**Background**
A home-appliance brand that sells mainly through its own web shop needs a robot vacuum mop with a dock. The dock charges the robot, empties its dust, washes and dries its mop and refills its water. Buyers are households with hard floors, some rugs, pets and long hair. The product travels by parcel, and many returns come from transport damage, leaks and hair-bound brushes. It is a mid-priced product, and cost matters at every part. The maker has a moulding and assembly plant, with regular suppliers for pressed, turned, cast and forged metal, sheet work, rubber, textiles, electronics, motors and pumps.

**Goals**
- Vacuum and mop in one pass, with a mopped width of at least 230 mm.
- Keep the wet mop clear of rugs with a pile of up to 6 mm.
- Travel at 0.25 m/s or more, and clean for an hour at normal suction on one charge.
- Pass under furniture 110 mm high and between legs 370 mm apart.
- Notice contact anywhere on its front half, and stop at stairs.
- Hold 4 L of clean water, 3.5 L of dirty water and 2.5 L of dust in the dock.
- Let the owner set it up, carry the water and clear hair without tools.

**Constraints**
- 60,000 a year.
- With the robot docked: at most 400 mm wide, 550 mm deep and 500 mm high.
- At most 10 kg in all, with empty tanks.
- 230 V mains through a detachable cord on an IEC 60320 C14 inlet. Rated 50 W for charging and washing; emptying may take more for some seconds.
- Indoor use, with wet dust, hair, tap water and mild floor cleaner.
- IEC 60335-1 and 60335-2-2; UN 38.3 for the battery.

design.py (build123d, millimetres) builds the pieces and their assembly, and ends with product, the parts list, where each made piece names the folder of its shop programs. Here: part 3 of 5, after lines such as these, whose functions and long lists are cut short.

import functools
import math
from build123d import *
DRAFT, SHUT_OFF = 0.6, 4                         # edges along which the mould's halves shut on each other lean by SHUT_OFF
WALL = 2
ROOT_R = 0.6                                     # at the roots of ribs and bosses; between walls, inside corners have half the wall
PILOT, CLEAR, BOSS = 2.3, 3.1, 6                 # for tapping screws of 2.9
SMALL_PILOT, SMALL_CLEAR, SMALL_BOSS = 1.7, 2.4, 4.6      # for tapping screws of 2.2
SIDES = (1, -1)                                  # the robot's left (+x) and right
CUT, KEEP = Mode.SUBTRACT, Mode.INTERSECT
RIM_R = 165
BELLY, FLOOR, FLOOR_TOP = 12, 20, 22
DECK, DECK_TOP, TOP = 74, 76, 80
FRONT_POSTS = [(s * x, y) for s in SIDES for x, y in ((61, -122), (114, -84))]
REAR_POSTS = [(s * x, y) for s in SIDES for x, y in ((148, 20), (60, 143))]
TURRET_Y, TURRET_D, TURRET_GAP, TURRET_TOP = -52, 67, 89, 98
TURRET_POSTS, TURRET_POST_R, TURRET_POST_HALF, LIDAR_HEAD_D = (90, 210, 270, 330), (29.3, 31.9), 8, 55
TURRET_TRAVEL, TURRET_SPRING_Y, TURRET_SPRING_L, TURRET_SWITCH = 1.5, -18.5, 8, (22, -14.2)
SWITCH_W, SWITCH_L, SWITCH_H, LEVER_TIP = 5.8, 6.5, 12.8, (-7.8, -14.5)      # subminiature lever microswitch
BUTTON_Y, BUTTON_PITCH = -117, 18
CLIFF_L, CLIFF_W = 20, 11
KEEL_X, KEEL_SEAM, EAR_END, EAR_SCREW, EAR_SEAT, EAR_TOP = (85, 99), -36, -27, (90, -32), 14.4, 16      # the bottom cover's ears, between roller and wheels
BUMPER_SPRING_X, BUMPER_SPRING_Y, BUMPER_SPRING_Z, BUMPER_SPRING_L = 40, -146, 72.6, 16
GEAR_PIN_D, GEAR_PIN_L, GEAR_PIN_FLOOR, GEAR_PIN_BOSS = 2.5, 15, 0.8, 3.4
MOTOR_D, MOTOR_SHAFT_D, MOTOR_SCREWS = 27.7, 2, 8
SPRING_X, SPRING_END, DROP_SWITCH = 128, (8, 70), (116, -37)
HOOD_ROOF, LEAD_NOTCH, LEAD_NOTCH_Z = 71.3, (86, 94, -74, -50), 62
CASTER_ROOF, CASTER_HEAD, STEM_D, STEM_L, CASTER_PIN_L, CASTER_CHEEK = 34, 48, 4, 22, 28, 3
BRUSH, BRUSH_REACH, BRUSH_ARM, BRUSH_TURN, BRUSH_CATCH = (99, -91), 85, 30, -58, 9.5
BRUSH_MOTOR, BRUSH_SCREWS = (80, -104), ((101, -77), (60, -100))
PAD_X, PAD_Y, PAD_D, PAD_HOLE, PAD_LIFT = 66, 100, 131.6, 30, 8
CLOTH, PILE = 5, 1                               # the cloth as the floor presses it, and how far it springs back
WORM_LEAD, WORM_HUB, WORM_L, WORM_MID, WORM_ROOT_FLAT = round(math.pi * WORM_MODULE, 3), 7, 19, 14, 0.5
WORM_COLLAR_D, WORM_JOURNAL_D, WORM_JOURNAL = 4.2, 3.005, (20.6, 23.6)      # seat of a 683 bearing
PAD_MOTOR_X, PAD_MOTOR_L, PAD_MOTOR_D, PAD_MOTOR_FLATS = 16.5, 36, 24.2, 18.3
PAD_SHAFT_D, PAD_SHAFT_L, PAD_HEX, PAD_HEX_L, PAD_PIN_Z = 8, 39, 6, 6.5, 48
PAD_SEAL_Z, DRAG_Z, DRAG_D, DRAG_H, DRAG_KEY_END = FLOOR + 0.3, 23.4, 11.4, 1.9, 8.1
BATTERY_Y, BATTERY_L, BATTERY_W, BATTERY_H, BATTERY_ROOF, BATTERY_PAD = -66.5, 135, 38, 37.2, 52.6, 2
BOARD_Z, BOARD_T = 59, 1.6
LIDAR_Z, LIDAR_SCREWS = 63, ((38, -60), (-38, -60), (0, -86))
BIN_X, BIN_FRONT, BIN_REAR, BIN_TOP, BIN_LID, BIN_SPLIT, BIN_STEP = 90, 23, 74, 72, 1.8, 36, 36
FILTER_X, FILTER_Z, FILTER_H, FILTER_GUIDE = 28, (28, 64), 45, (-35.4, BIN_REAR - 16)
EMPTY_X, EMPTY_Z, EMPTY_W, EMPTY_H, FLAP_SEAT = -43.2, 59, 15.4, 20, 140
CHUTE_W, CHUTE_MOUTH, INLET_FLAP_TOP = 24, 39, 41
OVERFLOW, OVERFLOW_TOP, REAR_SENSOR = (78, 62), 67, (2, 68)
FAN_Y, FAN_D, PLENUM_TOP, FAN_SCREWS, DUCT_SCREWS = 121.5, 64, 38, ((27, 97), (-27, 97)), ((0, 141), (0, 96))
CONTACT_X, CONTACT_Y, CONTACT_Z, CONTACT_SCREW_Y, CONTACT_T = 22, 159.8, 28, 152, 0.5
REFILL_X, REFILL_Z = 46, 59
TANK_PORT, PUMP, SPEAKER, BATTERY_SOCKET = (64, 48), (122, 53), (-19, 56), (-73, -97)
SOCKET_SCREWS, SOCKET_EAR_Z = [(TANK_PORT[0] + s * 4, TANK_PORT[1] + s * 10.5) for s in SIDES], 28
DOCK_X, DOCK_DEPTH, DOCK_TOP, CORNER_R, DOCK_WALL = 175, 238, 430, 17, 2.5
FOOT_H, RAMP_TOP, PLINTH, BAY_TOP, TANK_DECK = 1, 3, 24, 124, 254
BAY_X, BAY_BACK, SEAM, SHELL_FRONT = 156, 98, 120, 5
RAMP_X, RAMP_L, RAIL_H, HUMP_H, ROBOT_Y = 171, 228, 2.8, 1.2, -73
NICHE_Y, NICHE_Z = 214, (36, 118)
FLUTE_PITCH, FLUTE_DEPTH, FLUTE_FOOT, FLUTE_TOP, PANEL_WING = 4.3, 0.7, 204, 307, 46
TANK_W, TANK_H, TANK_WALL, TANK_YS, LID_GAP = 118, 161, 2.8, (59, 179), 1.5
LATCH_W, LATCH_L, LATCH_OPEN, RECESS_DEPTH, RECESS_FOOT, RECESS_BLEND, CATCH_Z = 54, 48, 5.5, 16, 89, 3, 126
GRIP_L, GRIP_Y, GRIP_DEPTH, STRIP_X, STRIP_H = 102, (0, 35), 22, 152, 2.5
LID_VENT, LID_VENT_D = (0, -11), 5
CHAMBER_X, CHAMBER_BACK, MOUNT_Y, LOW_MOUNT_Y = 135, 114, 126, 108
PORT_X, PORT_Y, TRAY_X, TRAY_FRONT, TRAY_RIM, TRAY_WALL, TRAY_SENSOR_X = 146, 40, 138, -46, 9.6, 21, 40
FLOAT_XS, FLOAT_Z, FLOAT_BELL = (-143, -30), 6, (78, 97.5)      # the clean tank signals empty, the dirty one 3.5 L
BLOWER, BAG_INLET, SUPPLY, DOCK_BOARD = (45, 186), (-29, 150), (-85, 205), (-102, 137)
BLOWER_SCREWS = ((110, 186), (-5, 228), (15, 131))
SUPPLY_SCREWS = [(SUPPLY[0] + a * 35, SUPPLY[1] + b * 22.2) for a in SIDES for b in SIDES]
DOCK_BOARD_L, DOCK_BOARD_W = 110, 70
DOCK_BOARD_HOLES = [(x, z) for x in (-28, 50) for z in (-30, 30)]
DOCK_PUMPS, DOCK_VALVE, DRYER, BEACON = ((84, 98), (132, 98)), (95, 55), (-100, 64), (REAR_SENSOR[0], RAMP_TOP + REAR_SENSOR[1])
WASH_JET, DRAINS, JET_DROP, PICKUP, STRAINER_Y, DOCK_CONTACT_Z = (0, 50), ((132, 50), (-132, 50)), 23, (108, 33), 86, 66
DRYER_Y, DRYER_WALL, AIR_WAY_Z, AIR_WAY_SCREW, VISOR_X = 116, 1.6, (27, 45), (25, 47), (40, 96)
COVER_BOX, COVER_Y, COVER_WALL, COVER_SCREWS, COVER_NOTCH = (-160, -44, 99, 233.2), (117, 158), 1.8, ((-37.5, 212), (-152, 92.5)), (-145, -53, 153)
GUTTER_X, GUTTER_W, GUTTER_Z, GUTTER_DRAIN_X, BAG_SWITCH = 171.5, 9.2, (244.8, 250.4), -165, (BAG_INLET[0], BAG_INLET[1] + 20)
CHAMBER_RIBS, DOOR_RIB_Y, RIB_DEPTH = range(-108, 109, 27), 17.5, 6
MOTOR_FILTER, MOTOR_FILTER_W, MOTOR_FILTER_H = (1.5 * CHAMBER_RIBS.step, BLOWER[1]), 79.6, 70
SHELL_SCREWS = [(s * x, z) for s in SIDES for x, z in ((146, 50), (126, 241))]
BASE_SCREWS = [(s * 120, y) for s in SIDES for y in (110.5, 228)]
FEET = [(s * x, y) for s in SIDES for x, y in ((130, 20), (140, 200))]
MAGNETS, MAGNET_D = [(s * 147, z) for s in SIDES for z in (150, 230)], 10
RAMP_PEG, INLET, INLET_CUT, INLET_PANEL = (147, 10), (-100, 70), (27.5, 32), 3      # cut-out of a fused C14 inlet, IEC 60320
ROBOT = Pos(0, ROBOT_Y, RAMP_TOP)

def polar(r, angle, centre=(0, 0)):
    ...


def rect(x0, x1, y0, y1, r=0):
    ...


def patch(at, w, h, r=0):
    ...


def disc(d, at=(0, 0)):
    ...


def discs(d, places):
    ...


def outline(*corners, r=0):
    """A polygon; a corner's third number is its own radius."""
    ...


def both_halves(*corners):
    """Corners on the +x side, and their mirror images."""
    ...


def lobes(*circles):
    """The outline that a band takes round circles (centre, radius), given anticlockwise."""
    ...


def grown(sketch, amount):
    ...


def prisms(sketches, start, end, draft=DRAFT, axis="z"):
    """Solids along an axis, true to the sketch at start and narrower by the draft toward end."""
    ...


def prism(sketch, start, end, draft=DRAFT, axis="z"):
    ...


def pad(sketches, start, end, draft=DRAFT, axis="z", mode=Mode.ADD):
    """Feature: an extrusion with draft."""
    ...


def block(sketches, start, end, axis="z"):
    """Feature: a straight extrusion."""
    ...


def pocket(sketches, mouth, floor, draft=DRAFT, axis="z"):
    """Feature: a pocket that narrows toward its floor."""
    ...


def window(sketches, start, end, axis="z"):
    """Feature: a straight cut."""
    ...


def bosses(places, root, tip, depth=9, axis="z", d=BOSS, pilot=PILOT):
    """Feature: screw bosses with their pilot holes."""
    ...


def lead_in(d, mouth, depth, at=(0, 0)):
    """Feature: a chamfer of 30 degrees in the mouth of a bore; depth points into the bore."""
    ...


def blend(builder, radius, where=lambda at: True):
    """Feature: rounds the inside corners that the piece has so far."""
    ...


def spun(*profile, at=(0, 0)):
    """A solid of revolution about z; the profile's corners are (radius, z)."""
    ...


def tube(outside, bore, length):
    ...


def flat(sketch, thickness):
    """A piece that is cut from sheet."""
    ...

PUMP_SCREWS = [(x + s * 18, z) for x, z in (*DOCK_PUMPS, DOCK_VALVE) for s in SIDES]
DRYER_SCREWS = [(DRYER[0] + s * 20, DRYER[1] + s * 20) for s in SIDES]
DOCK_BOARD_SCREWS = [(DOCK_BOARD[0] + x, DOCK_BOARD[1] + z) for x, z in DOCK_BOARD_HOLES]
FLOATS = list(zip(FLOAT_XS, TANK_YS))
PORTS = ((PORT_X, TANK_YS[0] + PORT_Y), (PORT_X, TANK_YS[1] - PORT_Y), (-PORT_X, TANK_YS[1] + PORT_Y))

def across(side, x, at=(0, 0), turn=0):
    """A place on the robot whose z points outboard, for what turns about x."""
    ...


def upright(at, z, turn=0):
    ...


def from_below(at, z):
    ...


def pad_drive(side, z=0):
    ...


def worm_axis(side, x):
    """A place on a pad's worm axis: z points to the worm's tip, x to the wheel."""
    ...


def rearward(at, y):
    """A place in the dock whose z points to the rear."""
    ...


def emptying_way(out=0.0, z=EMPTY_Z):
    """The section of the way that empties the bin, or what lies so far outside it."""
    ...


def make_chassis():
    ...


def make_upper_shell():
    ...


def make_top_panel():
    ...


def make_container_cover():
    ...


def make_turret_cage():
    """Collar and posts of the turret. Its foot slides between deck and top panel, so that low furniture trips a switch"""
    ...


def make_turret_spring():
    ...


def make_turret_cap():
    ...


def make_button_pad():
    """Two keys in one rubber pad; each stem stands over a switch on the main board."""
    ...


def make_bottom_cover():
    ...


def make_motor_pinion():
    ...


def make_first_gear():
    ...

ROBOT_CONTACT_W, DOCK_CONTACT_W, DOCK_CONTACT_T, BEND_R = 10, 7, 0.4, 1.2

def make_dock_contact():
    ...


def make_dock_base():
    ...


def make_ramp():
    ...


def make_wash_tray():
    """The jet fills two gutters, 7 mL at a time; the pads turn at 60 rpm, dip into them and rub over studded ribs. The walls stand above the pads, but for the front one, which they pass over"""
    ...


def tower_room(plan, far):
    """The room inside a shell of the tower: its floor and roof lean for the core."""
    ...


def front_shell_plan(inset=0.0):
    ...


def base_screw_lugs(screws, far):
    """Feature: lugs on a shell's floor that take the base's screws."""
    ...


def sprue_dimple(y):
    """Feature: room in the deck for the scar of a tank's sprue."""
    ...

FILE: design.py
def make_front_shell():
    bay_wall, chamber_wall = BAY_BACK + DOCK_WALL, CHAMBER_BACK + DOCK_WALL
    nozzles = RAMP_TOP + EMPTY_Z
    in_chamber = lambda at: abs(at.X) < CHAMBER_X - 5 and BAY_TOP + 2 < at.Z < TANK_DECK - 2 and at.Y < CHAMBER_BACK + 0.1
    with BuildPart() as p:
        block(front_shell_plan(), PLINTH, TANK_DECK)
        skin = p.part
        add(tower_room(front_shell_plan(DOCK_WALL), SHELL_FRONT), mode=CUT)
        blend(p, DOCK_WALL / 2)
        # the side's step sweeps forward into the plinth
        sweep_in = rect(36, 60, PLINTH, PLINTH + 24) - disc(48, (36, PLINTH + 24))
        add([solid & prism(outline(*both_halves((DOCK_X - 3.4, 30), (DOCK_X - 0.9, 60.1))), PLINTH, BAY_TOP, 0) for s in SIDES for solid in prisms(sweep_in, s * (DOCK_X - 5), s * DOCK_X, 0, "x")])
        # bay and bag chamber, one over the other
        add([skin & solid for solid in (prism(rect(-BAY_X - DOCK_WALL, BAY_X + DOCK_WALL, 0, BAY_TOP + DOCK_WALL, 6), SHELL_FRONT, bay_wall, 0.5, "y"),
                                        prism(rect(-CHAMBER_X - DOCK_WALL, CHAMBER_X + DOCK_WALL, BAY_TOP, TANK_DECK + 9, 3), SHELL_FRONT, chamber_wall, 0.5, "y"))])
        pocket(rect(-BAY_X, BAY_X, 0, BAY_TOP, 4), SHELL_FRONT, BAY_BACK, 0.5, "y")
        pocket(rect(-CHAMBER_X, CHAMBER_X, BAY_TOP + 2.3, TANK_DECK - 2.3, 4), SHELL_FRONT, CHAMBER_BACK, 0.5, "y")
        blend(p, DOCK_WALL / 2, lambda at: abs(at.X) < DOCK_X - 5 or at.Z > BAY_TOP or at.Y > 60)
        # from here on: spigot of the bag, blower grille, openings into the bay
        pad(disc(26, BAG_INLET), CHAMBER_BACK, CHAMBER_BACK - 13, axis="y")
        pad(disc(26, BAG_INLET), chamber_wall, MOUNT_Y + 6, axis="y")
        pocket(disc(21.6, BAG_INLET), chamber_wall, CHAMBER_BACK - 13, -DRAFT, "y")
        pocket(disc(21.6, BAG_INLET), chamber_wall, MOUNT_Y + 6, -DRAFT, "y")
        # ribs bear the blower's 18 kPa and hold the bag off the walls; two of them guide its tongue
        pad([rect(x - 1.4, x + 1.4, z, z + way * (RIB_DEPTH + 2)) for x in CHAMBER_RIBS for z, way in ((BAY_TOP + 1.2, 1), (TANK_DECK - 1.2, -1))
             if way < 0 or abs(x - BAG_INLET[0]) > 22], CHAMBER_BACK, DOOR_RIB_Y + 2.5, 0.5, "y")
        blend(p, ROOT_R, in_chamber)
        pad([rect(x - 0.9, x + 0.9, BAY_TOP + 2, TANK_DECK - 2) for x in CHAMBER_RIBS if min(abs(x - BAG_INLET[0]), abs(x - BLOWER[0])) > 22], CHAMBER_BACK, CHAMBER_BACK - RIB_DEPTH, axis="y")
        pad([patch((MOTOR_FILTER[0], MOTOR_FILTER[1] + s * (MOTOR_FILTER_H / 2 + 0.7)), MOTOR_FILTER_W + 1, 1.8) for s in SIDES], CHAMBER_BACK, CHAMBER_BACK - RIB_DEPTH, axis="y")      # frame of the motor's filter
        blend(p, 0.4, lambda at: in_chamber(at) and abs(at.Y - CHAMBER_BACK) < 0.1)
        # a drip edge over the electrics' cover, and two visors that turn the drying air down on to the pads
        pad(rect(-CHAMBER_X, COVER_BOX[1] + 4, COVER_BOX[3] + 0.3, COVER_BOX[3] + 2.1), chamber_wall, MOUNT_Y - 1, 0.5, "y")
        (x0, x1), (z0, z1) = VISOR_X, AIR_WAY_Z
        visors = [rect(s * x0, s * x1, z0, z1 - 2) - rect(s * (x0 + 2), s * (x1 - 2), 0, z1 - 4) for s in SIDES]
        add([visor - prism(disc(2 * (RIM_R + 2), (0, ROBOT_Y)), 0, BAY_TOP, 0) for visor in prisms(visors, BAY_BACK, 55, 0.5, "y")])
        blend(p, ROOT_R, lambda at: (x0 - 1 < abs(at.X) < x1 + 1 and z0 - 1 < at.Z < z1 and at.Y < BAY_BACK + 0.1) or (abs(at.Y - chamber_wall) < 0.1 and at.Z > BAY_TOP + 5))
        window([patch((BLOWER[0] + 8 * k, BLOWER[1]), 5, 40 - 6 * abs(k), 2) for k in range(-2, 3)] + [disc(8, BAG_SWITCH)], CHAMBER_BACK, chamber_wall, "y")
        window([emptying_way(3.1, nozzles)] + discs(6, [(REFILL_X, nozzles), WASH_JET, *DRAINS]) + [disc(10, PICKUP), patch(BEACON, 24, 9, 2)]
               + discs(3.5, [(s * CONTACT_X, DOCK_CONTACT_Z + 9) for s in SIDES]) + [patch((s * x, z0 + 7.5), 4.5, 10, 1.5) for s in SIDES for x in range(x0 + 7, x1 - 6, 7)], BAY_BACK, bay_wall, "y")
        # seats of the contacts and magnets
        contacts = [(s * CONTACT_X, DOCK_CONTACT_Z) for s in SIDES]
        block(discs(7, contacts), BAY_BACK, BAY_BACK - 2, "y")
        pad([patch((x + s * (DOCK_CONTACT_W / 2 + 0.95), z - 6), 1.5, 6) for x, z in contacts for s in SIDES], BAY_BACK, BAY_BACK - 4.5, axis="y")
        pad(discs(SMALL_BOSS, contacts), bay_wall, bay_wall + 4, axis="y")
        pocket(discs(SMALL_PILOT + 0.05, contacts), BAY_BACK - 2, BAY_BACK + 5, 0.5, "y")
        block(discs(MAGNET_D + 3, MAGNETS), SHELL_FRONT + DOCK_WALL, SHELL_FRONT + 4, "y")
        window(discs(MAGNET_D + 0.1, MAGNETS), SHELL_FRONT, SHELL_FRONT + 2, "y")
        # bosses for what hangs on its back
        on_chamber = [at for at in (*BLOWER_SCREWS, *SUPPLY_SCREWS, *DOCK_BOARD_SCREWS, *SHELL_SCREWS, *COVER_SCREWS) if at[1] > BAY_TOP]
        bosses(on_chamber, chamber_wall, MOUNT_Y, axis="y")
        on_bay = [at for at in (*DOCK_BOARD_SCREWS, *SHELL_SCREWS, *COVER_SCREWS) if at[1] < BAY_TOP]
        bosses(on_bay, bay_wall, MOUNT_Y, axis="y")
        pocket(discs(3.6, on_bay), BAY_BACK, MOUNT_Y - 11, axis="y")      # cored from the bay's side
        bosses(PUMP_SCREWS, bay_wall, LOW_MOUNT_Y, 8.5, "y")
        bosses([*DRYER_SCREWS, AIR_WAY_SCREW], bay_wall, DRYER_Y, 15, "y")
        base_screw_lugs(BASE_SCREWS[0::2], bay_wall)
        pocket([patch((x, PLINTH + 5.2), 2.6, 5.6, 1) for x, _ in BASE_SCREWS[0::2]], BAY_BACK, BASE_SCREWS[0][1] - 3, axis="y")
        # the clean tank's port, and a cone that sets its other end
        window([disc(10, PORTS[0]), disc(8, FLOATS[0])], TANK_DECK - 5, TANK_DECK)
        sprue_dimple(TANK_YS[0])
        pad(disc(15, (-PORT_X, PORTS[0][1])) - disc(11, (-PORT_X, PORTS[0][1])), TANK_DECK, TANK_DECK + 4, 3)
    return p.part


def rear_shell_plan(inset=0.0):
    x = DOCK_X - 0.2 - inset
    return outline(*both_halves((x, SEAM, 0), (x - 1.1, DOCK_DEPTH - 0.3 - inset, CORNER_R - inset)))


def make_rear_shell():
    niche = lambda t: prism(outline((NICHE_Y - t, NICHE_Z[0] + 1 - t), (DOCK_DEPTH + 1, NICHE_Z[0] - 1 - t), (DOCK_DEPTH + 1, NICHE_Z[1] + 1 + t), (NICHE_Y - t, NICHE_Z[1] - 1 + t)), -180, 180, 0, "x")
    with BuildPart() as p:
        block(rear_shell_plan(), PLINTH, TANK_DECK)
        add(niche(0), mode=CUT)                                          # the cord is wound in here
        blend(p, DOCK_WALL / 2)
        add(tower_room(rear_shell_plan(DOCK_WALL), DOCK_DEPTH) - niche(DOCK_WALL), mode=CUT)
        blend(p, DOCK_WALL / 2)
        # from here on: screw wells, vents, mains inlet, the dirty tank's ports
        for places, face in ((SHELL_SCREWS[0::2], NICHE_Y), (SHELL_SCREWS[1::2], DOCK_DEPTH - 0.3)):
            pad(discs(15, places), face - 1, MOUNT_Y, axis="y")
            blend(p, ROOT_R, lambda at: any(math.dist((at.X, at.Z), well) < 9 for well in places))
            pocket(discs(11, places), face, MOUNT_Y + WALL, axis="y")
        window(discs(CLEAR, SHELL_SCREWS), MOUNT_Y, MOUNT_Y + WALL, "y")
        block(patch(INLET, INLET_CUT[0] + 8, INLET_CUT[1] + 8, 3), NICHE_Y - DOCK_WALL, NICHE_Y - INLET_PANEL, "y")
        window([patch((x, 80), 3, 50, 1.4) for x in range(-40, 121, 8)] + [patch(INLET, *INLET_CUT, 1)], NICHE_Y - INLET_PANEL, NICHE_Y, "y")
        base_screw_lugs(BASE_SCREWS[1::2], DOCK_DEPTH - WALL)
        window(discs(10, PORTS[1:]) + [disc(8, FLOATS[1])], TANK_DECK - 5, TANK_DECK)
        pocket(patch((TRAY_SENSOR_X, PLINTH + 1), 8, 6), SEAM, SEAM + 8, axis="y")      # for the tray sensor's lead
        sprue_dimple(TANK_YS[1])
    return p.part


def make_seam_gutter():
    """Hangs under the deck's seam, and leads what seeps through it to the wash tray"""
    front, (foot, top) = CHAMBER_BACK + DOCK_WALL, GUTTER_Z
    plan, drain = rect(-GUTTER_X, GUTTER_X, front, front + GUTTER_W, 2), (GUTTER_DRAIN_X, front + GUTTER_W / 2)
    with BuildPart() as p:
        pad(plan, top, foot)
        pocket(grown(plan, -1.4), top, foot + 1.4)
        blend(p, 0.5)
        pad(disc(5.2, drain), foot, foot - 9)
        pocket(disc(3, drain), foot + 1.4, foot - 9)
    return p.part


def cover_notch():
    """The way of the leads into the electrics' cover, seen from above."""
    (x0, x1, end), mouth = COVER_NOTCH, COVER_Y[0]
    lean = (end - mouth) * math.tan(math.radians(SHUT_OFF))
    return outline((x0, mouth), (x1, mouth), (x1 - lean, end), (x0 + lean, end))


def make_electrics_cover():
    """Keeps drips and dust off the supply and the board. The leads come in from below"""
    (x0, x1, z0, z1), (front, back), wall = COVER_BOX, COVER_Y, COVER_WALL
    ears = lambda r: [lobes((at, r), (inner, r)) for at, inner in zip(COVER_SCREWS, ((x1 - 6, COVER_SCREWS[0][1]), (COVER_SCREWS[1][0], z0 + 7)))]
    with BuildPart() as p:
        pad(rect(x0, x1, z0, z1, wall + 1.5), front, back, axis="y")
        fillet(p.edges().group_by(Axis.Y)[-1], 1.5 * wall)
        pad(ears(5.8), front, MOUNT_Y + wall, axis="y")
        pocket(rect(x0 + wall, x1 - wall, z0 + wall, z1 - wall, 1.5), front, back - wall, axis="y")
        blend(p, wall / 2, lambda at: at.Y > back - wall - 0.1)
        pocket(ears(4), front, MOUNT_Y, axis="y")
        window(cover_notch(), z0 - 1, z0 + 4)
        window(discs(CLEAR, COVER_SCREWS), MOUNT_Y, MOUNT_Y + wall, "y")
        window([patch((SUPPLY[0] + 6 * k, SUPPLY[1]), 2, 24, 0.9) for k in range(-4, 5)], back - wall, back, "y")      # the supply's vents
    return p.part


def make_drying_duct():
    """Carries the fan, and leads its air along the back of the bay's wall to both visors"""
    front, back = BAY_BACK + DOCK_WALL, DRYER_Y + DRYER_WALL
    plan = lambda t: (rect(DRYER[0] + t, VISOR_X[1] + 1.5 - t, AIR_WAY_Z[0] + 0.8 + t, AIR_WAY_Z[1] - t, 3 - t) + disc(56 - 2 * t, DRYER)
                      + discs(12.4 - 2 * t, [*DRYER_SCREWS, AIR_WAY_SCREW]))
    with BuildPart() as p:
        pad(plan(0), front, back, axis="y")
        pocket(plan(DRYER_WALL), front, DRYER_Y, axis="y")
        blend(p, DRYER_WALL / 2, lambda at: at.Y > DRYER_Y - 0.1)
        window([disc(45, DRYER)] + discs(CLEAR, [*DRYER_SCREWS, AIR_WAY_SCREW]), DRYER_Y, back, "y")
    return p.part


def flutes(half, front, r, wing):
    """Places of the V grooves along the front, round both corners and back to y = wing."""
    flat_run, arc = half - r, math.pi * r / 2
    found, run = [], FLUTE_PITCH / 2
    while run < flat_run + arc + wing - front - r:
        turn = math.degrees(min(max(run - flat_run, 0), arc) / r)
        x, y = polar(r, turn - 90, (min(run, flat_run), front + r + max(run - flat_run - arc, 0)))
        found += [Pos(s * x, y) * Rot(0, 0, s * turn) for s in SIDES]
        run += FLUTE_PITCH
    return found


def flute():
    return outline((0, FLUTE_DEPTH), (-1.9, -0.2), (-1.9, -0.8), (1.9, -0.8), (1.9, -0.2))


def panel_plan(inset=0.0, rear=PANEL_WING):
    x = DOCK_X - 1 - inset
    return outline(*both_halves((x - 0.25, 1 + inset, CORNER_R - 1 - inset), (x + 0.25, rear, 0)))


def make_front_panel():
    """The bag chamber's door. Its ribs bear 600 N of suction, and prop the chamber's floor and roof."""
    with BuildPart() as p:
        block(panel_plan() - panel_plan(DOCK_WALL), BAY_TOP, TANK_DECK - 0.6)
        window(rect(PANEL_WING - 14, PANEL_WING + 1, BAY_TOP - 1, BAY_TOP + 14) - rect(0, PANEL_WING, BAY_TOP, TANK_DECK, 6), -180, 180, "x")
        window([place * flute() for place in flutes(DOCK_X - 1.1, 1, CORNER_R - 1, 38)], FLUTE_FOOT, TANK_DECK)
        pad([rect(x - 0.75, x + 0.75, BAY_TOP + 2.7, TANK_DECK - 2.9) for x in CHAMBER_RIBS], 1 + DOCK_WALL, DOOR_RIB_Y, 0.5, "y")
        block(discs(MAGNET_D + 3, MAGNETS), 1 + DOCK_WALL, SHELL_FRONT - 0.1, "y")
        window(discs(MAGNET_D + 0.1, MAGNETS), SHELL_FRONT - 2, SHELL_FRONT, "y")
    return p.part


def make_panel_gasket():
    return flat(rect(-CHAMBER_X - 4, CHAMBER_X + 4, BAY_TOP + 0.1, TANK_DECK - 0.7, 5) - rect(-CHAMBER_X, CHAMBER_X, BAY_TOP + 2.6, TANK_DECK - 2.9, 3), 2)


def tank_rim(inset=0.0):
    """The tank's mouth, drawn in round both latches."""
    x, y, notch = DOCK_X - inset, TANK_W / 2 - inset, LATCH_W / 2 + 1 + inset
    r = CORNER_R - inset
    return outline(*both_halves((x, -y, r), (x, -notch, 0), (x - RECESS_DEPTH, -notch, 0), (x - RECESS_DEPTH, notch, 0), (x, notch, 0), (x, y, r)))


def latch_recess(side, top=TANK_H + 1, out=DOCK_X + 1):
    """The room that a latch hangs in, with its sloping foot and the blends along it."""
    back, w = DOCK_X - RECESS_DEPTH, LATCH_W / 2 + 1
    section = outline((side * back, top), (side * back, RECESS_FOOT + RECESS_DEPTH), (side * out, RECESS_FOOT + DOCK_X - out), (side * out, top))
    room = (prism(section, -40, 40, 0, "y") & prism(rect(-w, w, 0, TANK_H + 9), side * (back - 1), side * out, -DRAFT, "x")).solid()
    return room.fillet(RECESS_BLEND, [e for e in room.edges() if min(abs(e.tangent_at(0).X), abs(e.tangent_at(0).Z)) > 0.5])


def tank_body(builder, sockets, pipe, float_x):
    """Feature: a tank with its recesses, catches, sockets and the post of its float."""
    w, back = LATCH_W / 2 + 1, DOCK_X - RECESS_DEPTH
    pad(rect(-DOCK_X, DOCK_X, -TANK_W / 2, TANK_W / 2, CORNER_R), TANK_H, 0, 0.5)
    pocket(tank_rim(TANK_WALL), TANK_H, TANK_WALL, 0.5)
    blend(builder, TANK_WALL / 2)
    for s in SIDES:
        add(latch_recess(s), mode=CUT)
        under = outline((s * (back - 5), -1), (s * (back - 5), RECESS_FOOT + RECESS_DEPTH + 1), (s * DOCK_X, RECESS_FOOT - 4), (s * DOCK_X, -1))
        add(prism(rect(s * (back - 1.8), s * (DOCK_X - 3.6), -w - 1.8, w + 1.8, 3), 0, TANK_H, 0.5) & prism(under, -40, 40, 0, "y"), mode=CUT)
        pad(rect(-15, 15, CATCH_Z, CATCH_Z + 2.8), s * (back - 0.5), s * (DOCK_X - DOCK_WALL - 0.4), axis="x")
    blend(builder, ROOT_R, lambda at: abs(at.Z + abs(at.X) - (RECESS_FOOT - 4 + DOCK_X)) < 0.1 and abs(at.Y) < w + 2)      # roofs of the hollows under the recesses
    blend(builder, ROOT_R, lambda at: abs(at.Z - CATCH_Z) < 4 and abs(at.Y) < 16 and abs(at.X) > back - 1)      # roots of the catches
    blend(builder, TANK_WALL / 2, lambda at: abs(abs(at.X) - back) < 0.1 and abs(at.Y) < w + 0.5 and at.Z > RECESS_FOOT)      # backs of the recesses
    pad(discs(20, sockets), TANK_WALL, pipe + WALL, 0.5)
    pocket(discs(15.6, sockets), 0, pipe, 0.5)
    pad(disc(20, (float_x, 0)), TANK_WALL, FLOAT_Z, 0.5)
    pocket(disc(15.6, (float_x, 0)), 0, FLOAT_Z - WALL, 0.5)
    bosses([(float_x, 0)], FLOAT_Z, FLOAT_Z + 20, 18, d=5.6)


def make_clean_tank():
    lean = TANK_H * math.tan(math.radians(0.5))
    with BuildPart() as p:
        tank_body(p, [(s * PORT_X, PORT_Y) for s in SIDES], 8, FLOAT_XS[0])
        window(disc(8, (PORT_X, PORT_Y)), 8, 10)
        groove = Solid.extrude(flute().face(), (0, -0.6, FLUTE_TOP - TANK_DECK))
        add([groove.moved(place) for place in flutes(DOCK_X - lean, -TANK_W / 2 + lean, CORNER_R - lean, -TANK_W / 2 + 38)], mode=CUT)
        window(rect(-STRIP_X - 0.1, STRIP_X + 0.1, -TANK_W / 2 - 1, -TANK_W / 2 + 1.2), TANK_H - STRIP_H, TANK_H)
    return p.part


def make_dirty_tank():
    """Two standpipes: one draws the air out, the other lets the dirty water in. Ribs bear the 7 kPa at which the lid's valve opens."""
    sockets = [(x, y - TANK_YS[1]) for x, y in PORTS[1:]]
    rib = outline((TANK_W / 2 - 2.8, TANK_WALL), (TANK_W / 2 - 16, TANK_WALL), (TANK_W / 2 - 9, 108), (TANK_W / 2 - 2.8, 120))
    with BuildPart() as p:
        tank_body(p, sockets, 140, FLOAT_XS[1])
        window(discs(8, sockets), 140, 142)
        for side in (rib, rib.mirror(Plane.YZ)):
            add([prism(side, x - 2, x + 2, 0, "x") & prism(patch((x, 0), 3.1, 2 * TANK_W), TANK_WALL, 121, 0.5) for x in range(-110, 111, 44)])
        blend(p, ROOT_R, lambda at: abs(at.X) < 115 and abs(at.Y) > TANK_W / 4)
    return p.part


def make_stem_float():
    """The air under its bell lifts the magnet at its foot off the deck's reed. The reed is shut only while the tank is there and has room"""
    lip, top = FLOAT_BELL
    with BuildPart() as p:
        add(spun((3.15, 3), (7, 3), (7.85, top - 1.5, 0.7), (16.4, top - 1.5, 0.7), (16.6, lip), (17.8, lip), (18, top), (6.5, top), (5.6, 5), (4.4, 5), (4.3, 11), (3.25, 11)))
    return p.part


def make_light_strip():
    # A tinted inlay with no lamp behind it
    return flat(rect(-STRIP_X, STRIP_X, 0, STRIP_H), 1.5)


LID_H = DOCK_TOP - TANK_DECK - TANK_H - LID_GAP


def make_tank_lid():
    plan, roof = rect(-DOCK_X, DOCK_X, -TANK_W / 2, TANK_W / 2, CORNER_R), LID_H - DOCK_WALL
    grip, tabs = rect(-GRIP_L / 2, GRIP_L / 2, *GRIP_Y, 3), [(s * x, t) for s in SIDES for x in (30, 85, 135) for t in SIDES]
    with BuildPart() as p:
        pad(plan, 0, LID_H)
        fillet(p.edges().group_by(Axis.Z)[-1], 1)
        pocket([tank_rim(DOCK_WALL)] + [rect(s * (DOCK_X - RECESS_DEPTH), s * (DOCK_X - DOCK_WALL), -LATCH_W / 2 - 1, LATCH_W / 2 + 1) for s in SIDES], 0, roof)
        blend(p, 1)
        pad([rect(x - 0.8, x + 0.8, -TANK_W / 2 + 1, TANK_W / 2 - 1) for x in (-110, -60, 60, 110)], roof, 1)
        pad([patch((0, s * (TANK_W / 2 - 11.5)), 320, 1.6) for s in SIDES], roof, -10, 0.5)      # beams that carry the full tank to the grip
        pad([patch((x, s * (TANK_W / 2 - 6.5)), 1.9, 10) for x, s in tabs], roof, 0)
        pad([patch((x, s * (TANK_W / 2 - 7.4)), 1.6, 8.4) for x, s in tabs], 0, -6)              # tabs that set it in the tank, and prop its walls
        blend(p, 0.4, lambda at: abs(at.Z - roof) < 0.1)
        block(grown(grip, 1.6), roof, roof - 3)
        pocket(grip, LID_H, roof - 3, 1)
    return p.part


def make_grip_cup():
    """Welded under the lid's window. It reaches under the roof, so that the fingers hook in"""
    room, depth = rect(-GRIP_L / 2 - 1.75, GRIP_L / 2 + 1.75, GRIP_Y[0] - 20, GRIP_Y[1] + 1.75, 3), GRIP_DEPTH - DOCK_WALL
    with BuildPart() as p:
        pad(grown(room, WALL), 0, -depth - WALL, 1)
        fillet(p.edges().group_by(Axis.Z)[0], 1.5 * WALL)
        pocket(room, 0, -depth, 1)
        blend(p, WALL / 2)
        window(disc(LID_VENT_D, LID_VENT), -depth - WALL, -depth)      # vents the clean tank, and takes the dirty tank's relief valve
    return p.part


def make_lid_gasket():
    return flat(tank_rim(0.4) - tank_rim(3.6), 2)


def make_latch():
    """A spring tab, welded into the lid. Its origin is the lid's lower outer edge; x points outward."""
    barb = CATCH_Z - TANK_H - LID_GAP
    with BuildPart() as p:
        block(outline((-LATCH_W / 2, 0, 0), (-LATCH_W / 2, -LATCH_L, 6), (LATCH_W / 2, -LATCH_L, 6), (LATCH_W / 2, 0, 0)), -DOCK_WALL, -0.2, "x")
        block(rect(-LATCH_W / 2, LATCH_W / 2, -3, 9), -DOCK_WALL - 2, -DOCK_WALL, "x")
        block(outline((-DOCK_WALL, barb), (-5.4, barb), (-5.4, barb - 0.8), (-DOCK_WALL, barb - 5)), -14, 14, "y")
    return p.part


def make_port_seal():
    """A grommet with a bead behind the wall. Its head seals in a tank's socket, its bore round a valve or pipe."""
    with BuildPart() as p:
        add(spun((2, -9), (4.6, -9), (5.9, -3.6), (5.9, -2.7), (5.3, -2.7), (5.3, 0), (8.3, 0), (8.3, 4), (7, 6), (3.5, 6), (3.5, 0), (2, -1.5)))
    return p.part


def make_dust_nozzle():
    """A rubber mouth on the bay's wall that the robot's emptying port presses on."""
    way = lambda out: emptying_way(out, RAMP_TOP + EMPTY_Z)
    with BuildPart() as p:
        pad(way(5.2), BAY_BACK, BAY_BACK - 18, 1.5, "y")
        block(way(3.3), BAY_BACK, BAY_BACK + 12, "y")
        pad(way(3.9), BAY_BACK + DOCK_WALL + 0.1, BAY_BACK + DOCK_WALL + 3.1, 12, "y")      # bead behind the wall
        window(way(1.1), BAY_BACK - 19, BAY_BACK + 12, "y")
        pocket(way(3.5), BAY_BACK - 19, BAY_BACK - 3, 1, "y")      # a thin lip, which the robot's push can squeeze
        window(disc(2 * (RIM_R - 0.9), (0, ROBOT_Y)), 0, BAY_TOP)
    return p.part


def make_blower_cup():
    """Holds the blower against its seal. z points to the rear, from the bosses."""
    ears = [(x - BLOWER[0], BLOWER[1] - z) for x, z in BLOWER_SCREWS]
    with BuildPart() as p:
        block(disc(115) + [lobes((ear, 5.5), ((ear[0] * 0.7, ear[1] * 0.7), 9)) for ear in ears], 0, DOCK_WALL)
        pad(disc(114), DOCK_WALL, 38)
        pad(disc(84), 38, 92)
        pocket(disc(109.4), 0, 35.5)
        pocket(disc(79.4), 35.5, 89.5)
        rims = p.edges().filter_by(GeomType.CIRCLE)
        fillet([max(rims.filter_by_position(Axis.Z, z, z), key=lambda e: way * e.radius) for z, way in ((35.5, -1), (38, 1), (92, 1))], 1.5 * DOCK_WALL)
        blend(p, DOCK_WALL / 2, lambda at: at.Z > 2 * DOCK_WALL)
        window(discs(CLEAR, ears), 0, DOCK_WALL)
        window(discs(14, [polar(24, a) for a in range(0, 360, 60)]), 89.5, 92)
    return p.part


def make_blower_seal():
    return flat(disc(100) - disc(80), 3.5)


def make_dock_board():
    return flat(patch((0, 0), DOCK_BOARD_L, DOCK_BOARD_W, 2) - discs(3.2, [(x, -z) for x, z in DOCK_BOARD_HOLES]), BOARD_T)


# ================================================================ bought parts
def screw(d, length, head, height, tip):
    with BuildPart() as p:
        add(spun((0, -length), (tip[0] / 2, -length), (d / 2, tip[1] - length), (d / 2, 0), (head / 2, 0), (head / 2, 0.55 * height), (0.33 * head, height), (0, height)))
        window([patch((0, 0), 0.5 * head, 0.12 * head), patch((0, 0), 0.12 * head, 0.5 * head)], 0.46 * height, height)
    return p.part


def make_screw():
    return screw(2.9, 9.5, 5.5, 2.4, (0.6, 2.3))


def make_long_screw():
    return screw(2.9, 13, 5.5, 2.4, (0.6, 2.3))


def make_trim_screw():
    return screw(2.9, 19, 5.5, 2.4, (0.6, 2.3))


def make_small_screw():
    return screw(2.2, 6.5, 4.2, 1.8, (0.4, 1.8))


def make_motor_screw():
    return screw(2.5, 5, 5, 2.1, (1.9, 0.3))


def dowel(d, length):
    with BuildPart() as p:
        Cylinder(d / 2, length, align=(Align.CENTER, Align.CENTER, Align.MIN))
        chamfer(p.edges().filter_by(GeomType.CIRCLE), d / 10)
    return p.part


def round_part(*profile):
    with BuildPart() as p:
        add(spun(*profile))
    return p.part


def box_part(sketch, z0, z1):
    with BuildPart() as p:
        block(sketch, z0, z1)
    return p.part


def barbs(half, catch, tip, width, proud=0.5):
    """Feature: a spring barb on each side of a unit that snaps in along z."""
    block([outline((s * (half - 0.5), catch), (s * (half + proud), catch), (s * (half - 0.5), tip)) for s in SIDES], -width / 2, width / 2, "y")


def inner_ring(bore, outside, width=5):
    return tube(bore + 0.32 * (outside - bore), bore, width)

def outer_ring(bore, outside, width=5):
    r, lip = bore / 2 + 0.16 * (outside - bore) + 0.05, outside / 2 - 0.16 * (outside - bore)
    return round_part((lip, 0), (outside / 2, 0), (outside / 2, width), (lip, width), (lip, width - 0.3), (r, width - 0.3), (r, 0.3), (lip, 0.3))


def can_motor(length, tail):
    """A 28 mm can with two M2.5 threads in its face; tail is its encoder or terminals."""
    with BuildPart() as p:
        block(disc(MOTOR_D), -length, 0)
        fillet(p.edges().group_by(Axis.Z)[-1], 1)
        block(disc(10), 0, 2)
        block(tail, -length - 3.5, -length)
        window(disc(MOTOR_SHAFT_D + 0.07), -10, 2)
        window(discs(2.5, [(s * MOTOR_SCREWS, 0) for s in SIDES]), -3.6, 0)
    return p.part


def make_wheel_motor():
    return can_motor(32, disc(24))


def make_roller_motor():
    return can_motor(37.8, [patch((s * 9, 0), 0.6, 3) for s in SIDES])


def motor_shaft_of(d, tip):
    """d is taken over its knurl."""
    return round_part((0, -9.9), (d / 2, -9.9), (d / 2, tip - 0.3), (d / 2 - 0.2, tip), (0, tip))


def make_motor_shaft():
    return motor_shaft_of(MOTOR_SHAFT_D + 0.012, 8.6)


def make_pad_motor():
    with BuildPart() as p:
        block(disc(PAD_MOTOR_D) & patch((0, 0), PAD_MOTOR_D, PAD_MOTOR_FLATS), -PAD_MOTOR_L, 0)
        block(disc(6.2), -PAD_MOTOR_L - 1.8, 1.8)
        window(disc(MOTOR_SHAFT_D + 0.09), -10, 2)
    return p.part


def make_pad_motor_shaft():
    return motor_shaft_of(MOTOR_SHAFT_D + 0.03, 14.3)


def make_drag_spring():
    """A round wire ring, DIN 7993 A 12: free, it is 10.8 inside."""
    with BuildPart() as p:
        with BuildSketch(Plane.XZ.rotated((0, 0, 20))):
            with Locations((DRAG_D / 2 + 0.48, DRAG_H / 2)):
                Circle(0.5)
        revolve(axis=Axis.Z, revolution_arc=320)
    return p.part


def make_brush_motor():
    with BuildPart() as p:
        block(lobes((BRUSH, 10.5), (BRUSH_MOTOR, 16.5)), FLOOR_TOP, 33)
        block([lobes((ear, 3.6), (BRUSH_MOTOR, 6)) for ear in BRUSH_SCREWS], 30, 32)
        block(disc(32, BRUSH_MOTOR), 33, 52.5)
        window(discs(CLEAR, BRUSH_SCREWS), 30, 32)
        window(disc(7.3, BRUSH), FLOOR_TOP, 31)
    return p.part


def make_brush_shaft():
    with BuildPart() as p:
        block(patch((0, 0), 5, 5), 6.4, 16.6)
        block(disc(7.2), 16.6, 30.9)
        # barbs with sloping shoulders: a pull of 19 N frees the brush
        block([outline((s * 2, BRUSH_CATCH + 1.05), (s * 3, BRUSH_CATCH - 0.95), (s * 2, 6.4)) for s in SIDES], -2, 2, "y")
        window(patch((0, 0), 2.4, 6), 6.4, 15)
    return p.part


def make_lidar_base():
    turret, motor = (0, TURRET_Y), (-42, -30)
    with BuildPart() as p:
        block([lobes((at, 4), (turret, 24)) for at in LIDAR_SCREWS], LIDAR_Z, LIDAR_Z + 2)
        block(lobes((turret, 29), (motor, 12.5)), LIDAR_Z, DECK - 0.5)      # the round belt runs in here
        block(disc(24, motor), 52, LIDAR_Z)
        window(discs(CLEAR, LIDAR_SCREWS), LIDAR_Z, LIDAR_Z + 2)
        window(disc(35.1, turret), LIDAR_Z + 3, DECK)
    return p.part


def make_lidar_head():
    with BuildPart() as p:
        block(disc(35), LIDAR_Z + 3.1, DECK + 0.5)
        block(disc(LIDAR_HEAD_D), DECK + 0.5, TURRET_TOP - 6)
        window([disc(6, (-9, TOP + 5)), disc(4.5, (9, TOP + 5))], 22, 30, "y")
    return p.part


def make_battery():
    with BuildPart() as p:
        block(rect(-BATTERY_W / 2, BATTERY_W / 2, 0, BATTERY_H, 9), -BATTERY_L / 2, BATTERY_L / 2, "x")
    return p.part


def make_battery_socket():
    with BuildPart() as p:
        block(patch((0, 0), 19.8, 6.8), BELLY + WALL + 1, FLOOR_TOP)
        block(patch((0, 0), 23, 9), FLOOR_TOP, FLOOR_TOP + 8)
        barbs(10, FLOOR - 0.05, FLOOR - 4, 4)
    return p.part


def make_speaker():
    """Its foam ring follows the rear wall."""
    with BuildPart() as p:
        block(disc(20, SPEAKER), 156, RIM_R, "y")
        block(disc(11, SPEAKER), 154, 156, "y")
        window(disc(16, SPEAKER), 158, RIM_R, "y")
        pad(disc(2 * (RIM_R - 2.7)), FLOOR_TOP, DECK, -DRAFT, mode=KEEP)
    return p.part


def make_cliff_sensor():
    with BuildPart() as p:
        block(patch((0, 0), CLIFF_L - 0.2, CLIFF_W - 0.2, 3), FLOOR - 1, FLOOR_TOP)
        barbs(CLIFF_L / 2, FLOOR - 0.05, FLOOR - 1, 4)
        block(patch((0, 0), CLIFF_L + 3, CLIFF_W, 3), FLOOR_TOP, FLOOR_TOP + 10)
        pad(discs(6, [(s * 4.5, 0) for s in SIDES]), FLOOR - 1, FLOOR - 2.2, 40)
    return p.part


def make_obstacle_sensor():
    with BuildPart() as p:
        block(rect(-10, 10, -143, -129), CASTER_ROOF + WALL, CASTER_ROOF + WALL + 2)
        block(rect(-21, 21, -151, -142, 2), CASTER_ROOF + WALL, 57)
        block(discs(6, [(x, 50) for x in (-14, 0, 14)]), -151, -153, "y")
    return p.part


def make_microswitch():
    """Its origin is the face of the wall that it is pushed into."""
    with BuildPart() as p:
        block(patch((0, 0), SWITCH_W + 0.04, SWITCH_L + 0.04), -SWITCH_H, 0)
        block(patch((0, 0), SWITCH_W + 1.5, SWITCH_L + 1.5), 0, 0.5)
    return p.part


def make_switch_lever():
    (y, z), face = LEVER_TIP, -SWITCH_L / 2 - 0.02
    with BuildPart() as p:
        block(outline((face, -1), (face, -3), (y + 0.15, z), (y - 0.15, z), (face - 0.3, -3), (face - 0.3, -1)), -1.75, 1.75, "x")
    return p.part


def make_rear_sensor():
    """Two receivers that steer the robot in backward, and an emitter that talks to the dock."""
    with BuildPart() as p:
        block(patch(REAR_SENSOR, 19, 9, 2), 156, RIM_R, "y")
        pad(disc(2 * (RIM_R - 2.7)), FLOOR_TOP, DECK, -DRAFT, mode=KEEP)
        block(patch(REAR_SENSOR, 15.8, 6.8, 2), 160, RIM_R - 1, "y")
    return p.part


def make_fan():
    with BuildPart() as p:
        block(disc(FAN_D, (0, FAN_Y)) + rect(12, FAN_D / 2, FAN_Y, 157), PLENUM_TOP + 1.5, 63)
        block([lobes((ear, 3.6), ((0, FAN_Y), 14)) for ear in FAN_SCREWS], PLENUM_TOP + 8, PLENUM_TOP + 10)
        block(disc(38, (0, FAN_Y)), 63, 71)
        window(discs(CLEAR, FAN_SCREWS), PLENUM_TOP + 8, PLENUM_TOP + 10)
        window(disc(26, (0, FAN_Y)), PLENUM_TOP, 45)
        window(disc(FAN_D - 4, (0, FAN_Y)) + rect(14, FAN_D / 2 - 2, FAN_Y, 158), 43, 60)
    return p.part


def make_filter():
    with BuildPart() as p:
        block(patch((0, 0), 67, 10), 0, FILTER_H)
        fillet(p.edges(), 1)
    return p.part


def make_water_pump():
    with BuildPart() as p:
        block(rect(0, 18, -10, 10, 3), 0, 24)
        block(rect(-18, 0, -7.5, 7.5), 0, 3)
        block(disc(15.5, (0, 10)), -18, 0, "x")
        block(discs(2.4, [(9, y) for y in (-6, 0, 6)]), 24, 29)
    return p.part


def make_tank_socket():
    with BuildPart() as p:
        block(disc(14), 0, 11)
        block(disc(2.4, (0, 4)), 0, 11, "x")
        add(prism(disc(2.4, (0, 4)), 0, 11, 0, "x").moved(Rot(0, 0, 135)))
        ears = [(x - TANK_PORT[0], y - TANK_PORT[1]) for x, y in SOCKET_SCREWS]
        block(lobes((ears[0], 3), (ears[1], 3)), SOCKET_EAR_Z - FLOOR_TOP, SOCKET_EAR_Z - FLOOR_TOP + 1.5)
        window(discs(SMALL_CLEAR, ears), 0, 11)
        window(disc(6.1), 4, 11)
        lead_in(6.1, 11, -2)
    return p.part


def make_tank_valve():
    return round_part((1.5, -8), (2.5, -8), (3, -7.2), (3, -1), (6, -1), (6, 0), (3.95, 0), (3.95, 6), (1.5, 6))


def make_refill_valve():
    """Its mouth is a funnel that centres the dock's nozzle, which stands 6 deep in the sealing bore."""
    return round_part((0.7, -19), (1.2, -19), (1.2, -13), (5.5, -13), (5.5, -3), (3.95, -3), (3.95, 1), (3.4, 1), (2.1, -1), (2.1, -10), (0.7, -10))


def nozzle(reach):
    """A fitting in the bay's wall; its barb points to the rear."""
    return round_part((1.1, -reach), (1.5, -reach), (2, 0.8 - reach), (2, -1.5), (4.5, -1.5), (4.5, 0), (2.95, 0), (2.95, 4), (2.2, 4), (2.2, 11), (1.1, 11))


def make_level_switch():
    """A reed switch, whose tip stands in the hollow under a float's post."""
    return round_part((0, -8), (3.95, -8), (3.95, 0), (6, 0), (6, 1.5), (3, 1.5), (3, FLOAT_Z - 2.5), (0, FLOAT_Z - 2.5))


def make_bag_switch():
    """Looks at the bag's collar through the chamber's back wall."""
    return round_part((0, -DOCK_WALL), (3.95, -DOCK_WALL), (3.95, 0), (6, 0), (6, 1.5), (3, 1.5), (3, 7), (0, 7))


def make_relief_valve():
    """Its umbrella lies inside the tank."""
    return round_part((1, -3), (6, -3), (6, 0), (LID_VENT_D / 2 - 0.05, 0), (LID_VENT_D / 2 - 0.05, WALL), (1, WALL))


def make_wash_jet():
    """An elbow that points down into the tray."""
    with BuildPart() as p:
        add(nozzle(4.8))
        block(disc(4), -4.8, -3.9)
        block(disc(4.2, (0, -2.6)), 0, JET_DROP, "y")
        window(disc(2.2, (0, -2.6)), 0, JET_DROP, "y")
        window(disc(2.2), -2.6, 11)
    return p.part


def make_pickup():
    """An elbow that stands in the tray's strainer, and plugs into the bay's wall. Its origin is the tray's floor."""
    bend, reach = PICKUP[1] - RAMP_TOP - 1.8, BAY_BACK - 0.5 - STRAINER_Y
    with BuildPart() as p:
        block(disc(8), 0.2, bend + 4)
        block(disc(7.8, (0, bend)), 0, reach, "y")
        window(disc(4.4), 0, bend + 2.2)
        window(disc(4.2, (0, bend)), 0, reach, "y")
    return p.part


def make_strainer():
    with BuildPart() as p:
        block(disc(22), 0, 5)
        window(disc(19.6), 0, 3.5)
        window(disc(8.1), 0, 5)
        window([Rot(0, 0, a) * rect(9, 12, -0.5, 0.5) for a in range(0, 360, 12)], 0, 3.2)
    return p.part


def make_hose_connector():
    return round_part((1.4, -19), (2.2, -19), (2.2, -10.5), (3.5, -10.5), (3.5, -9), (2.3, -9), (2.3, -2), (1.4, -2))


def make_beacon():
    with BuildPart() as p:
        block(patch((0, 0), 27, 12, 3), -1, 0)
        block(patch((0, 0), 23.8, 8.8, 2), 0, 9)
        barbs(12, DOCK_WALL + 0.05, 8, 4)
    return p.part


def dock_unit(d, length, barbs=((6, 0), (-6, 0))):
    """A pump or valve on its rubber-lined bracket, with its hose barbs."""
    with BuildPart() as p:
        block(patch((0, 0), 44, 14, 5), 0, 2)
        block(disc(d), 0, length)
        block(discs(4.4, barbs), length, length + 8)
        window(discs(CLEAR, [(s * 18, 0) for s in SIDES]), 0, 2)
    return p.part


def make_dryer_fan():
    with BuildPart() as p:
        block(patch((0, 0), 50, 50, 4), 0, 2)
        block(disc(48), 2, 15)
        window(disc(45) - disc(24) - [Rot(0, 0, a) * rect(0, 30, -1.5, 1.5) for a in range(0, 360, 72)], 0, 15)
        window(discs(CLEAR, [(a * 20, b * 20) for a in SIDES for b in SIDES]), 0, 2)
    return p.part


def make_blower():
    return round_part((18, 0), (54, 0, 3), (54, 42.5, 3), (36, 42.5), (36, 86), (14, 86), (14, 94), (0, 94), (0, 12), (18, 12))


def make_power_supply():
    with BuildPart() as p:
        block(patch((0, 0), 76.2, 50.8), 0, 1.6)
        block([patch((2, 0), 24, 26), disc(16, (-20, 6)), disc(10, (24, 8)), disc(10, (24, -4))], 1.6, 25)
        block([patch((s * 33, 0), 7, 16) for s in SIDES], 1.6, 12)
        window(discs(3.2, [(a * 35, b * 22.2) for a in SIDES for b in SIDES]), 0, 1.6)
    return p.part


INLET_PINS = ((7, -3), (-7, -3), (0, -7))      # live, neutral, earth


def make_mains_inlet():
    with BuildPart() as p:
        block(patch((0, 0), 31, 36, 2), 0, 3)
        block(patch((0, 0), INLET_CUT[0] - 0.4, INLET_CUT[1] - 0.4, 2.3), -24, 0)
        window(outline(*both_halves((12.3, 3.3), (12.3, -8.3), (7.3, -13.3))), -13.5, 3)
        block([patch(at, 2, 4) for at in INLET_PINS], -14, 1.5)
        block([patch(at, 0.8, 6.3) for at in INLET_PINS], -32, -24)
        barbs(INLET_CUT[0] / 2, -INLET_PANEL - 0.1, -INLET_PANEL - 7, 8, 1)
        window(patch((0, 10.2), 24, 8) - patch((0, 10.2), 23, 7), 1.5, 3)      # the fuse's drawer
    return p.part


def make_dust_bag():
    """2.5 L of nonwoven on a stiff collar. Its tongue slides between two ribs, and ends in a pull tab that the door holds home. z points to the rear, from the chamber's back wall."""
    x, z = BAG_INLET
    plan = rect(4 - CHAMBER_X - x, CHAMBER_X - 4 - x, z - TANK_DECK + RIB_DEPTH + 3.5, z - BAY_TOP - RIB_DEPTH - 3.5, 10)
    back, front = -RIB_DEPTH - 0.2, DOOR_RIB_Y + 1 - CHAMBER_BACK
    with BuildPart() as p:
        block(plan, front, back)
        floor = z - BAY_TOP - 3.4
        block(rect(-22, 22, -26, floor, 1), back, back + 2)
        block(rect(-23.3, 27.3, floor - 1.5, floor), front - 0.8, back + 2)
        block(rect(-13, 17, floor - 26, floor), front - 0.8, front + 0.5)
        window(grown(plan, -1), front + 1, back - 1)
        window(disc(25.82), back - 1, 0)
    return p.part


# ================================================================ assembly
if __name__ == "__main__":
    screw_m, screw_l, screw_xs, screw_motor = make_screw(), make_long_screw(), make_small_screw(), make_motor_screw()
    pinion, first_gear, motor_shaft, gear_pin, port_seal = make_motor_pinion(), make_first_gear(), make_motor_shaft(), dowel(GEAR_PIN_D, GEAR_PIN_L), make_port_seal()
    board_top, lid_z, nozzle_z, float_z = BOARD_Z + BOARD_T, TANK_DECK + TANK_H + LID_GAP, RAMP_TOP + REFILL_Z, TANK_DECK + FLOAT_Z
    bin_wall, shaft_top = BIN_FRONT + 1.8 + (BIN_TOP - INLET_FLAP_TOP) * math.tan(math.radians(DRAFT)), PAD_LIFT + CLOTH + PAD_SHAFT_L
    drop_switches = [upright((s * DROP_SWITCH[0], DROP_SWITCH[1]), HOOD_ROOF + WALL) for s in SIDES]
    drag_rings = [pad_drive(s, DRAG_Z) * Rot(0, 0, 90 - 90 * s) for s in SIDES]
    worm_tips = [worm_axis(s, WORM_MID - WORM_JOURNAL[0]) for s in SIDES]
    sideways = lambda x: ROBOT * Plane.YZ.offset(x).location
    facing_front = lambda y: Plane.XZ.offset(-y).location
    ports = [Pos(x, y, TANK_DECK) for x, y in PORTS] + [rearward(PICKUP, BAY_BACK) * Rot(180, 0, 0)]

    def each(piece, places):
        return [place * piece for place in places]

    def on_wheels(piece, x, at, turn=0):
        return each(piece, [across(s, x, at, turn) for s in SIDES])

    def on_pads(piece, z=0):
        return each(piece, [pad_drive(s, z) for s in SIDES])

    def on_back(piece, places, y):
        return each(piece, [rearward(at, y) for at in places])

    assembly = Compound(children=[
        Location() * make_dock_base(),  # Dock base-1
        *each(round_part((0, -FOOT_H), (6, -FOOT_H), (6, 0), (0, 0)), [Pos(x, y, FOOT_H) for x, y in FEET]),  # Foot
        Location() * make_ramp(),  # Ramp-1
        Location() * make_wash_tray(),  # Wash tray-1
        Pos(PICKUP[0], STRAINER_Y, RAMP_TOP + 1.8) * make_strainer(),  # Strainer-1
        Pos(PICKUP[0], STRAINER_Y, RAMP_TOP + 1.8) * make_pickup(),  # Water pickup-1
        Location() * make_front_shell(),  # Front shell-1
        Location() * make_rear_shell(),  # Rear shell-1
        Location() * make_seam_gutter(),  # Seam gutter-1
        *on_back(make_wash_jet(), DRAINS, BAY_BACK),  # Drain elbow
        Pos(TRAY_SENSOR_X, BAY_BACK + 6 + DOCK_WALL, PLINTH) * Rot(-DRAFT, 0, 0) * box_part(rect(-10, 10, 0, 6), -20, -6),  # Tray sensor-1
        *on_back(screw_m, SHELL_SCREWS, MOUNT_Y + WALL),  # Tower screw
        *each(screw_m, [Pos(x, y, PLINTH - DOCK_WALL) * Rot(180, 0, 0) for x, y in BASE_SCREWS]),  # Base screw
        Location() * make_front_panel(),  # Front panel-1
        facing_front(SHELL_FRONT + 0.5) * make_panel_gasket(),  # Panel gasket-1
        *on_back(box_part(disc(MAGNET_D), 0, 2), MAGNETS, SHELL_FRONT - 2),  # Panel magnet
        *on_back(box_part(disc(MAGNET_D), 0, 2), MAGNETS, SHELL_FRONT),  # Shell magnet
        rearward(BAG_INLET, CHAMBER_BACK) * make_dust_bag(),  # Dust bag-1
        rearward(BAG_SWITCH, CHAMBER_BACK + DOCK_WALL) * make_bag_switch(),  # Bag switch-1
        rearward(MOTOR_FILTER, CHAMBER_BACK) * box_part(patch((0, 0), MOTOR_FILTER_W, MOTOR_FILTER_H), -5, 0),  # Motor filter-1
        rearward(BLOWER, CHAMBER_BACK + DOCK_WALL) * make_blower_seal(),  # Blower seal-1
        rearward(BLOWER, CHAMBER_BACK + DOCK_WALL + 2.5) * make_blower(),  # Emptying blower-1
        rearward(BLOWER, MOUNT_Y) * make_blower_cup(),  # Blower cup-1
        *on_back(screw_m, BLOWER_SCREWS, MOUNT_Y + DOCK_WALL),  # Blower screw
        rearward(SUPPLY, MOUNT_Y) * make_power_supply(),  # Power supply-1
        *on_back(screw_m, SUPPLY_SCREWS, MOUNT_Y + BOARD_T),  # Supply screw
        rearward(DOCK_BOARD, MOUNT_Y) * make_dock_board(),  # Dock board-1
        *on_back(screw_m, DOCK_BOARD_SCREWS, MOUNT_Y + BOARD_T),  # Dock board screw
        Location() * make_electrics_cover(),  # Electrics cover-1
        *on_back(screw_m, COVER_SCREWS, MOUNT_Y + COVER_WALL),  # Electrics cover screw
        rearward(DOCK_PUMPS[0], LOW_MOUNT_Y) * dock_unit(27, 58),  # Clean water pump-1
        rearward(DOCK_PUMPS[1], LOW_MOUNT_Y) * dock_unit(27, 58),  # Air pump-1
        rearward(DOCK_VALVE, LOW_MOUNT_Y) * dock_unit(20, 34, ((6, 0), (-6, 0), (0, -6))),  # Water valve-1
        *on_back(screw_m, PUMP_SCREWS, LOW_MOUNT_Y + 2),  # Pump screw
        Location() * make_drying_duct(),  # Drying duct-1
        rearward(DRYER, DRYER_Y + DRYER_WALL) * make_dryer_fan(),  # Drying fan-1
        *on_back(screw_l, DRYER_SCREWS, DRYER_Y + DRYER_WALL + 2),  # Drying fan screw
        rearward(AIR_WAY_SCREW, DRYER_Y + DRYER_WALL) * screw_m,  # Drying duct screw-1
        rearward(BEACON, BAY_BACK) * make_beacon(),  # Docking beacon-1
        Location() * make_dust_nozzle(),  # Dust nozzle-1
        rearward((REFILL_X, nozzle_z), BAY_BACK) * nozzle(21),  # Refill nozzle-1
        rearward(WASH_JET, BAY_BACK) * make_wash_jet(),  # Wash jet-1
        *each(make_dock_contact(), [Pos(s * CONTACT_X, BAY_BACK - 2, DOCK_CONTACT_Z) * Rot(0, 180, 0) * Rot(90, 0, 0) for s in SIDES]),  # Dock contact
        *each(screw_xs, [Pos(s * CONTACT_X, BAY_BACK - 2 - DOCK_CONTACT_T, DOCK_CONTACT_Z) * Rot(90, 0, 0) for s in SIDES]),  # Dock contact screw
        rearward(INLET, NICHE_Y) * make_mains_inlet(),  # Mains inlet-1
        *each(port_seal, ports),  # Port seal
        *each(make_hose_connector(), ports),  # Hose connector
        Pos(0, TANK_YS[0], TANK_DECK) * make_clean_tank(),  # Clean tank-1
        Pos(0, TANK_YS[1], TANK_DECK) * make_dirty_tank(),  # Dirty tank-1
        Pos(*PORTS[0], TANK_DECK + 10) * Rot(180, 0, 0) * make_tank_valve(),  # Clean tank valve-1
        Pos(0, 0, TANK_DECK + TANK_H - STRIP_H) * facing_front(1.2) * make_light_strip(),  # Light strip-1
        Pos(*FLOATS[0], float_z) * tube(22, 6.3, 11),  # Float-1
        Pos(*FLOATS[1], float_z) * make_stem_float(),  # Stem float-1
        Pos(*FLOATS[1], float_z) * tube(12, 6.5, 3),  # Float magnet-1
        *each(tube(9, 3.2, 0.8), [Pos(*at, float_z + 20) for at in FLOATS]),  # Float washer
        *each(screw_m, [Pos(*at, float_z + 20.8) for at in FLOATS]),  # Float screw
        Pos(*FLOATS[0], TANK_DECK) * make_level_switch(),  # Clean level switch-1
        Pos(*FLOATS[1], TANK_DECK) * make_level_switch(),  # Dirty level switch-1
        *each(make_tank_lid(), [Pos(0, y, lid_z) for y in TANK_YS]),  # Tank lid
        *each(make_grip_cup(), [Pos(0, y, DOCK_TOP - DOCK_WALL) for y in TANK_YS]),  # Grip cup
        Pos(LID_VENT[0], TANK_YS[1] + LID_VENT[1], DOCK_TOP - GRIP_DEPTH - WALL) * make_relief_valve(),  # Relief valve-1
        *each(make_lid_gasket(), [Pos(0, y, lid_z - 2) for y in TANK_YS]),  # Lid gasket
        *each(make_latch(), [Pos(s * DOCK_X, y, lid_z) * Rot(0, 0, 90 - 90 * s) for y in TANK_YS for s in SIDES]),  # Latch

        ROBOT * make_chassis(),  # Chassis-1
        ROBOT * make_upper_shell(),  # Upper shell-1
        ROBOT * make_bottom_cover(),  # Bottom cover-1
        from_below(EAR_SCREW, EAR_SEAT) * screw_xs,  # Bottom cover screw-1
        *each(screw_l, [from_below(at, FLOOR - WALL) for at in FRONT_POSTS] + [from_below(at, FLOOR) for at in REAR_POSTS]),  # Shell screw
        ROBOT * make_top_panel(),  # Top panel-1
        ROBOT * make_container_cover(),  # Container cover-1
        upright((0, BUTTON_Y), 0) * make_button_pad(),  # Button pad-1
        upright((0, TURRET_Y), 0) * make_turret_cap(),  # Turret cap-1
        ROBOT * make_turret_cage(),  # Turret cage-1
        ROBOT * rearward((0, BUMPER_SPRING_Z), TURRET_SPRING_Y) * make_turret_spring(),  # Turret spring-1
        upright(TURRET_SWITCH, DECK_TOP) * make_microswitch(),  # Turret switch-1
        upright(TURRET_SWITCH, DECK_TOP) * make_switch_lever(),  # Turret switch lever-1
        ROBOT * make_lidar_base(),  # Lidar base-1
        upright((0, TURRET_Y), 0) * make_lidar_head(),  # Lidar head-1
        *each(screw_m, [upright(at, LIDAR_Z + 2) for at in LIDAR_SCREWS]),  # Lidar screw
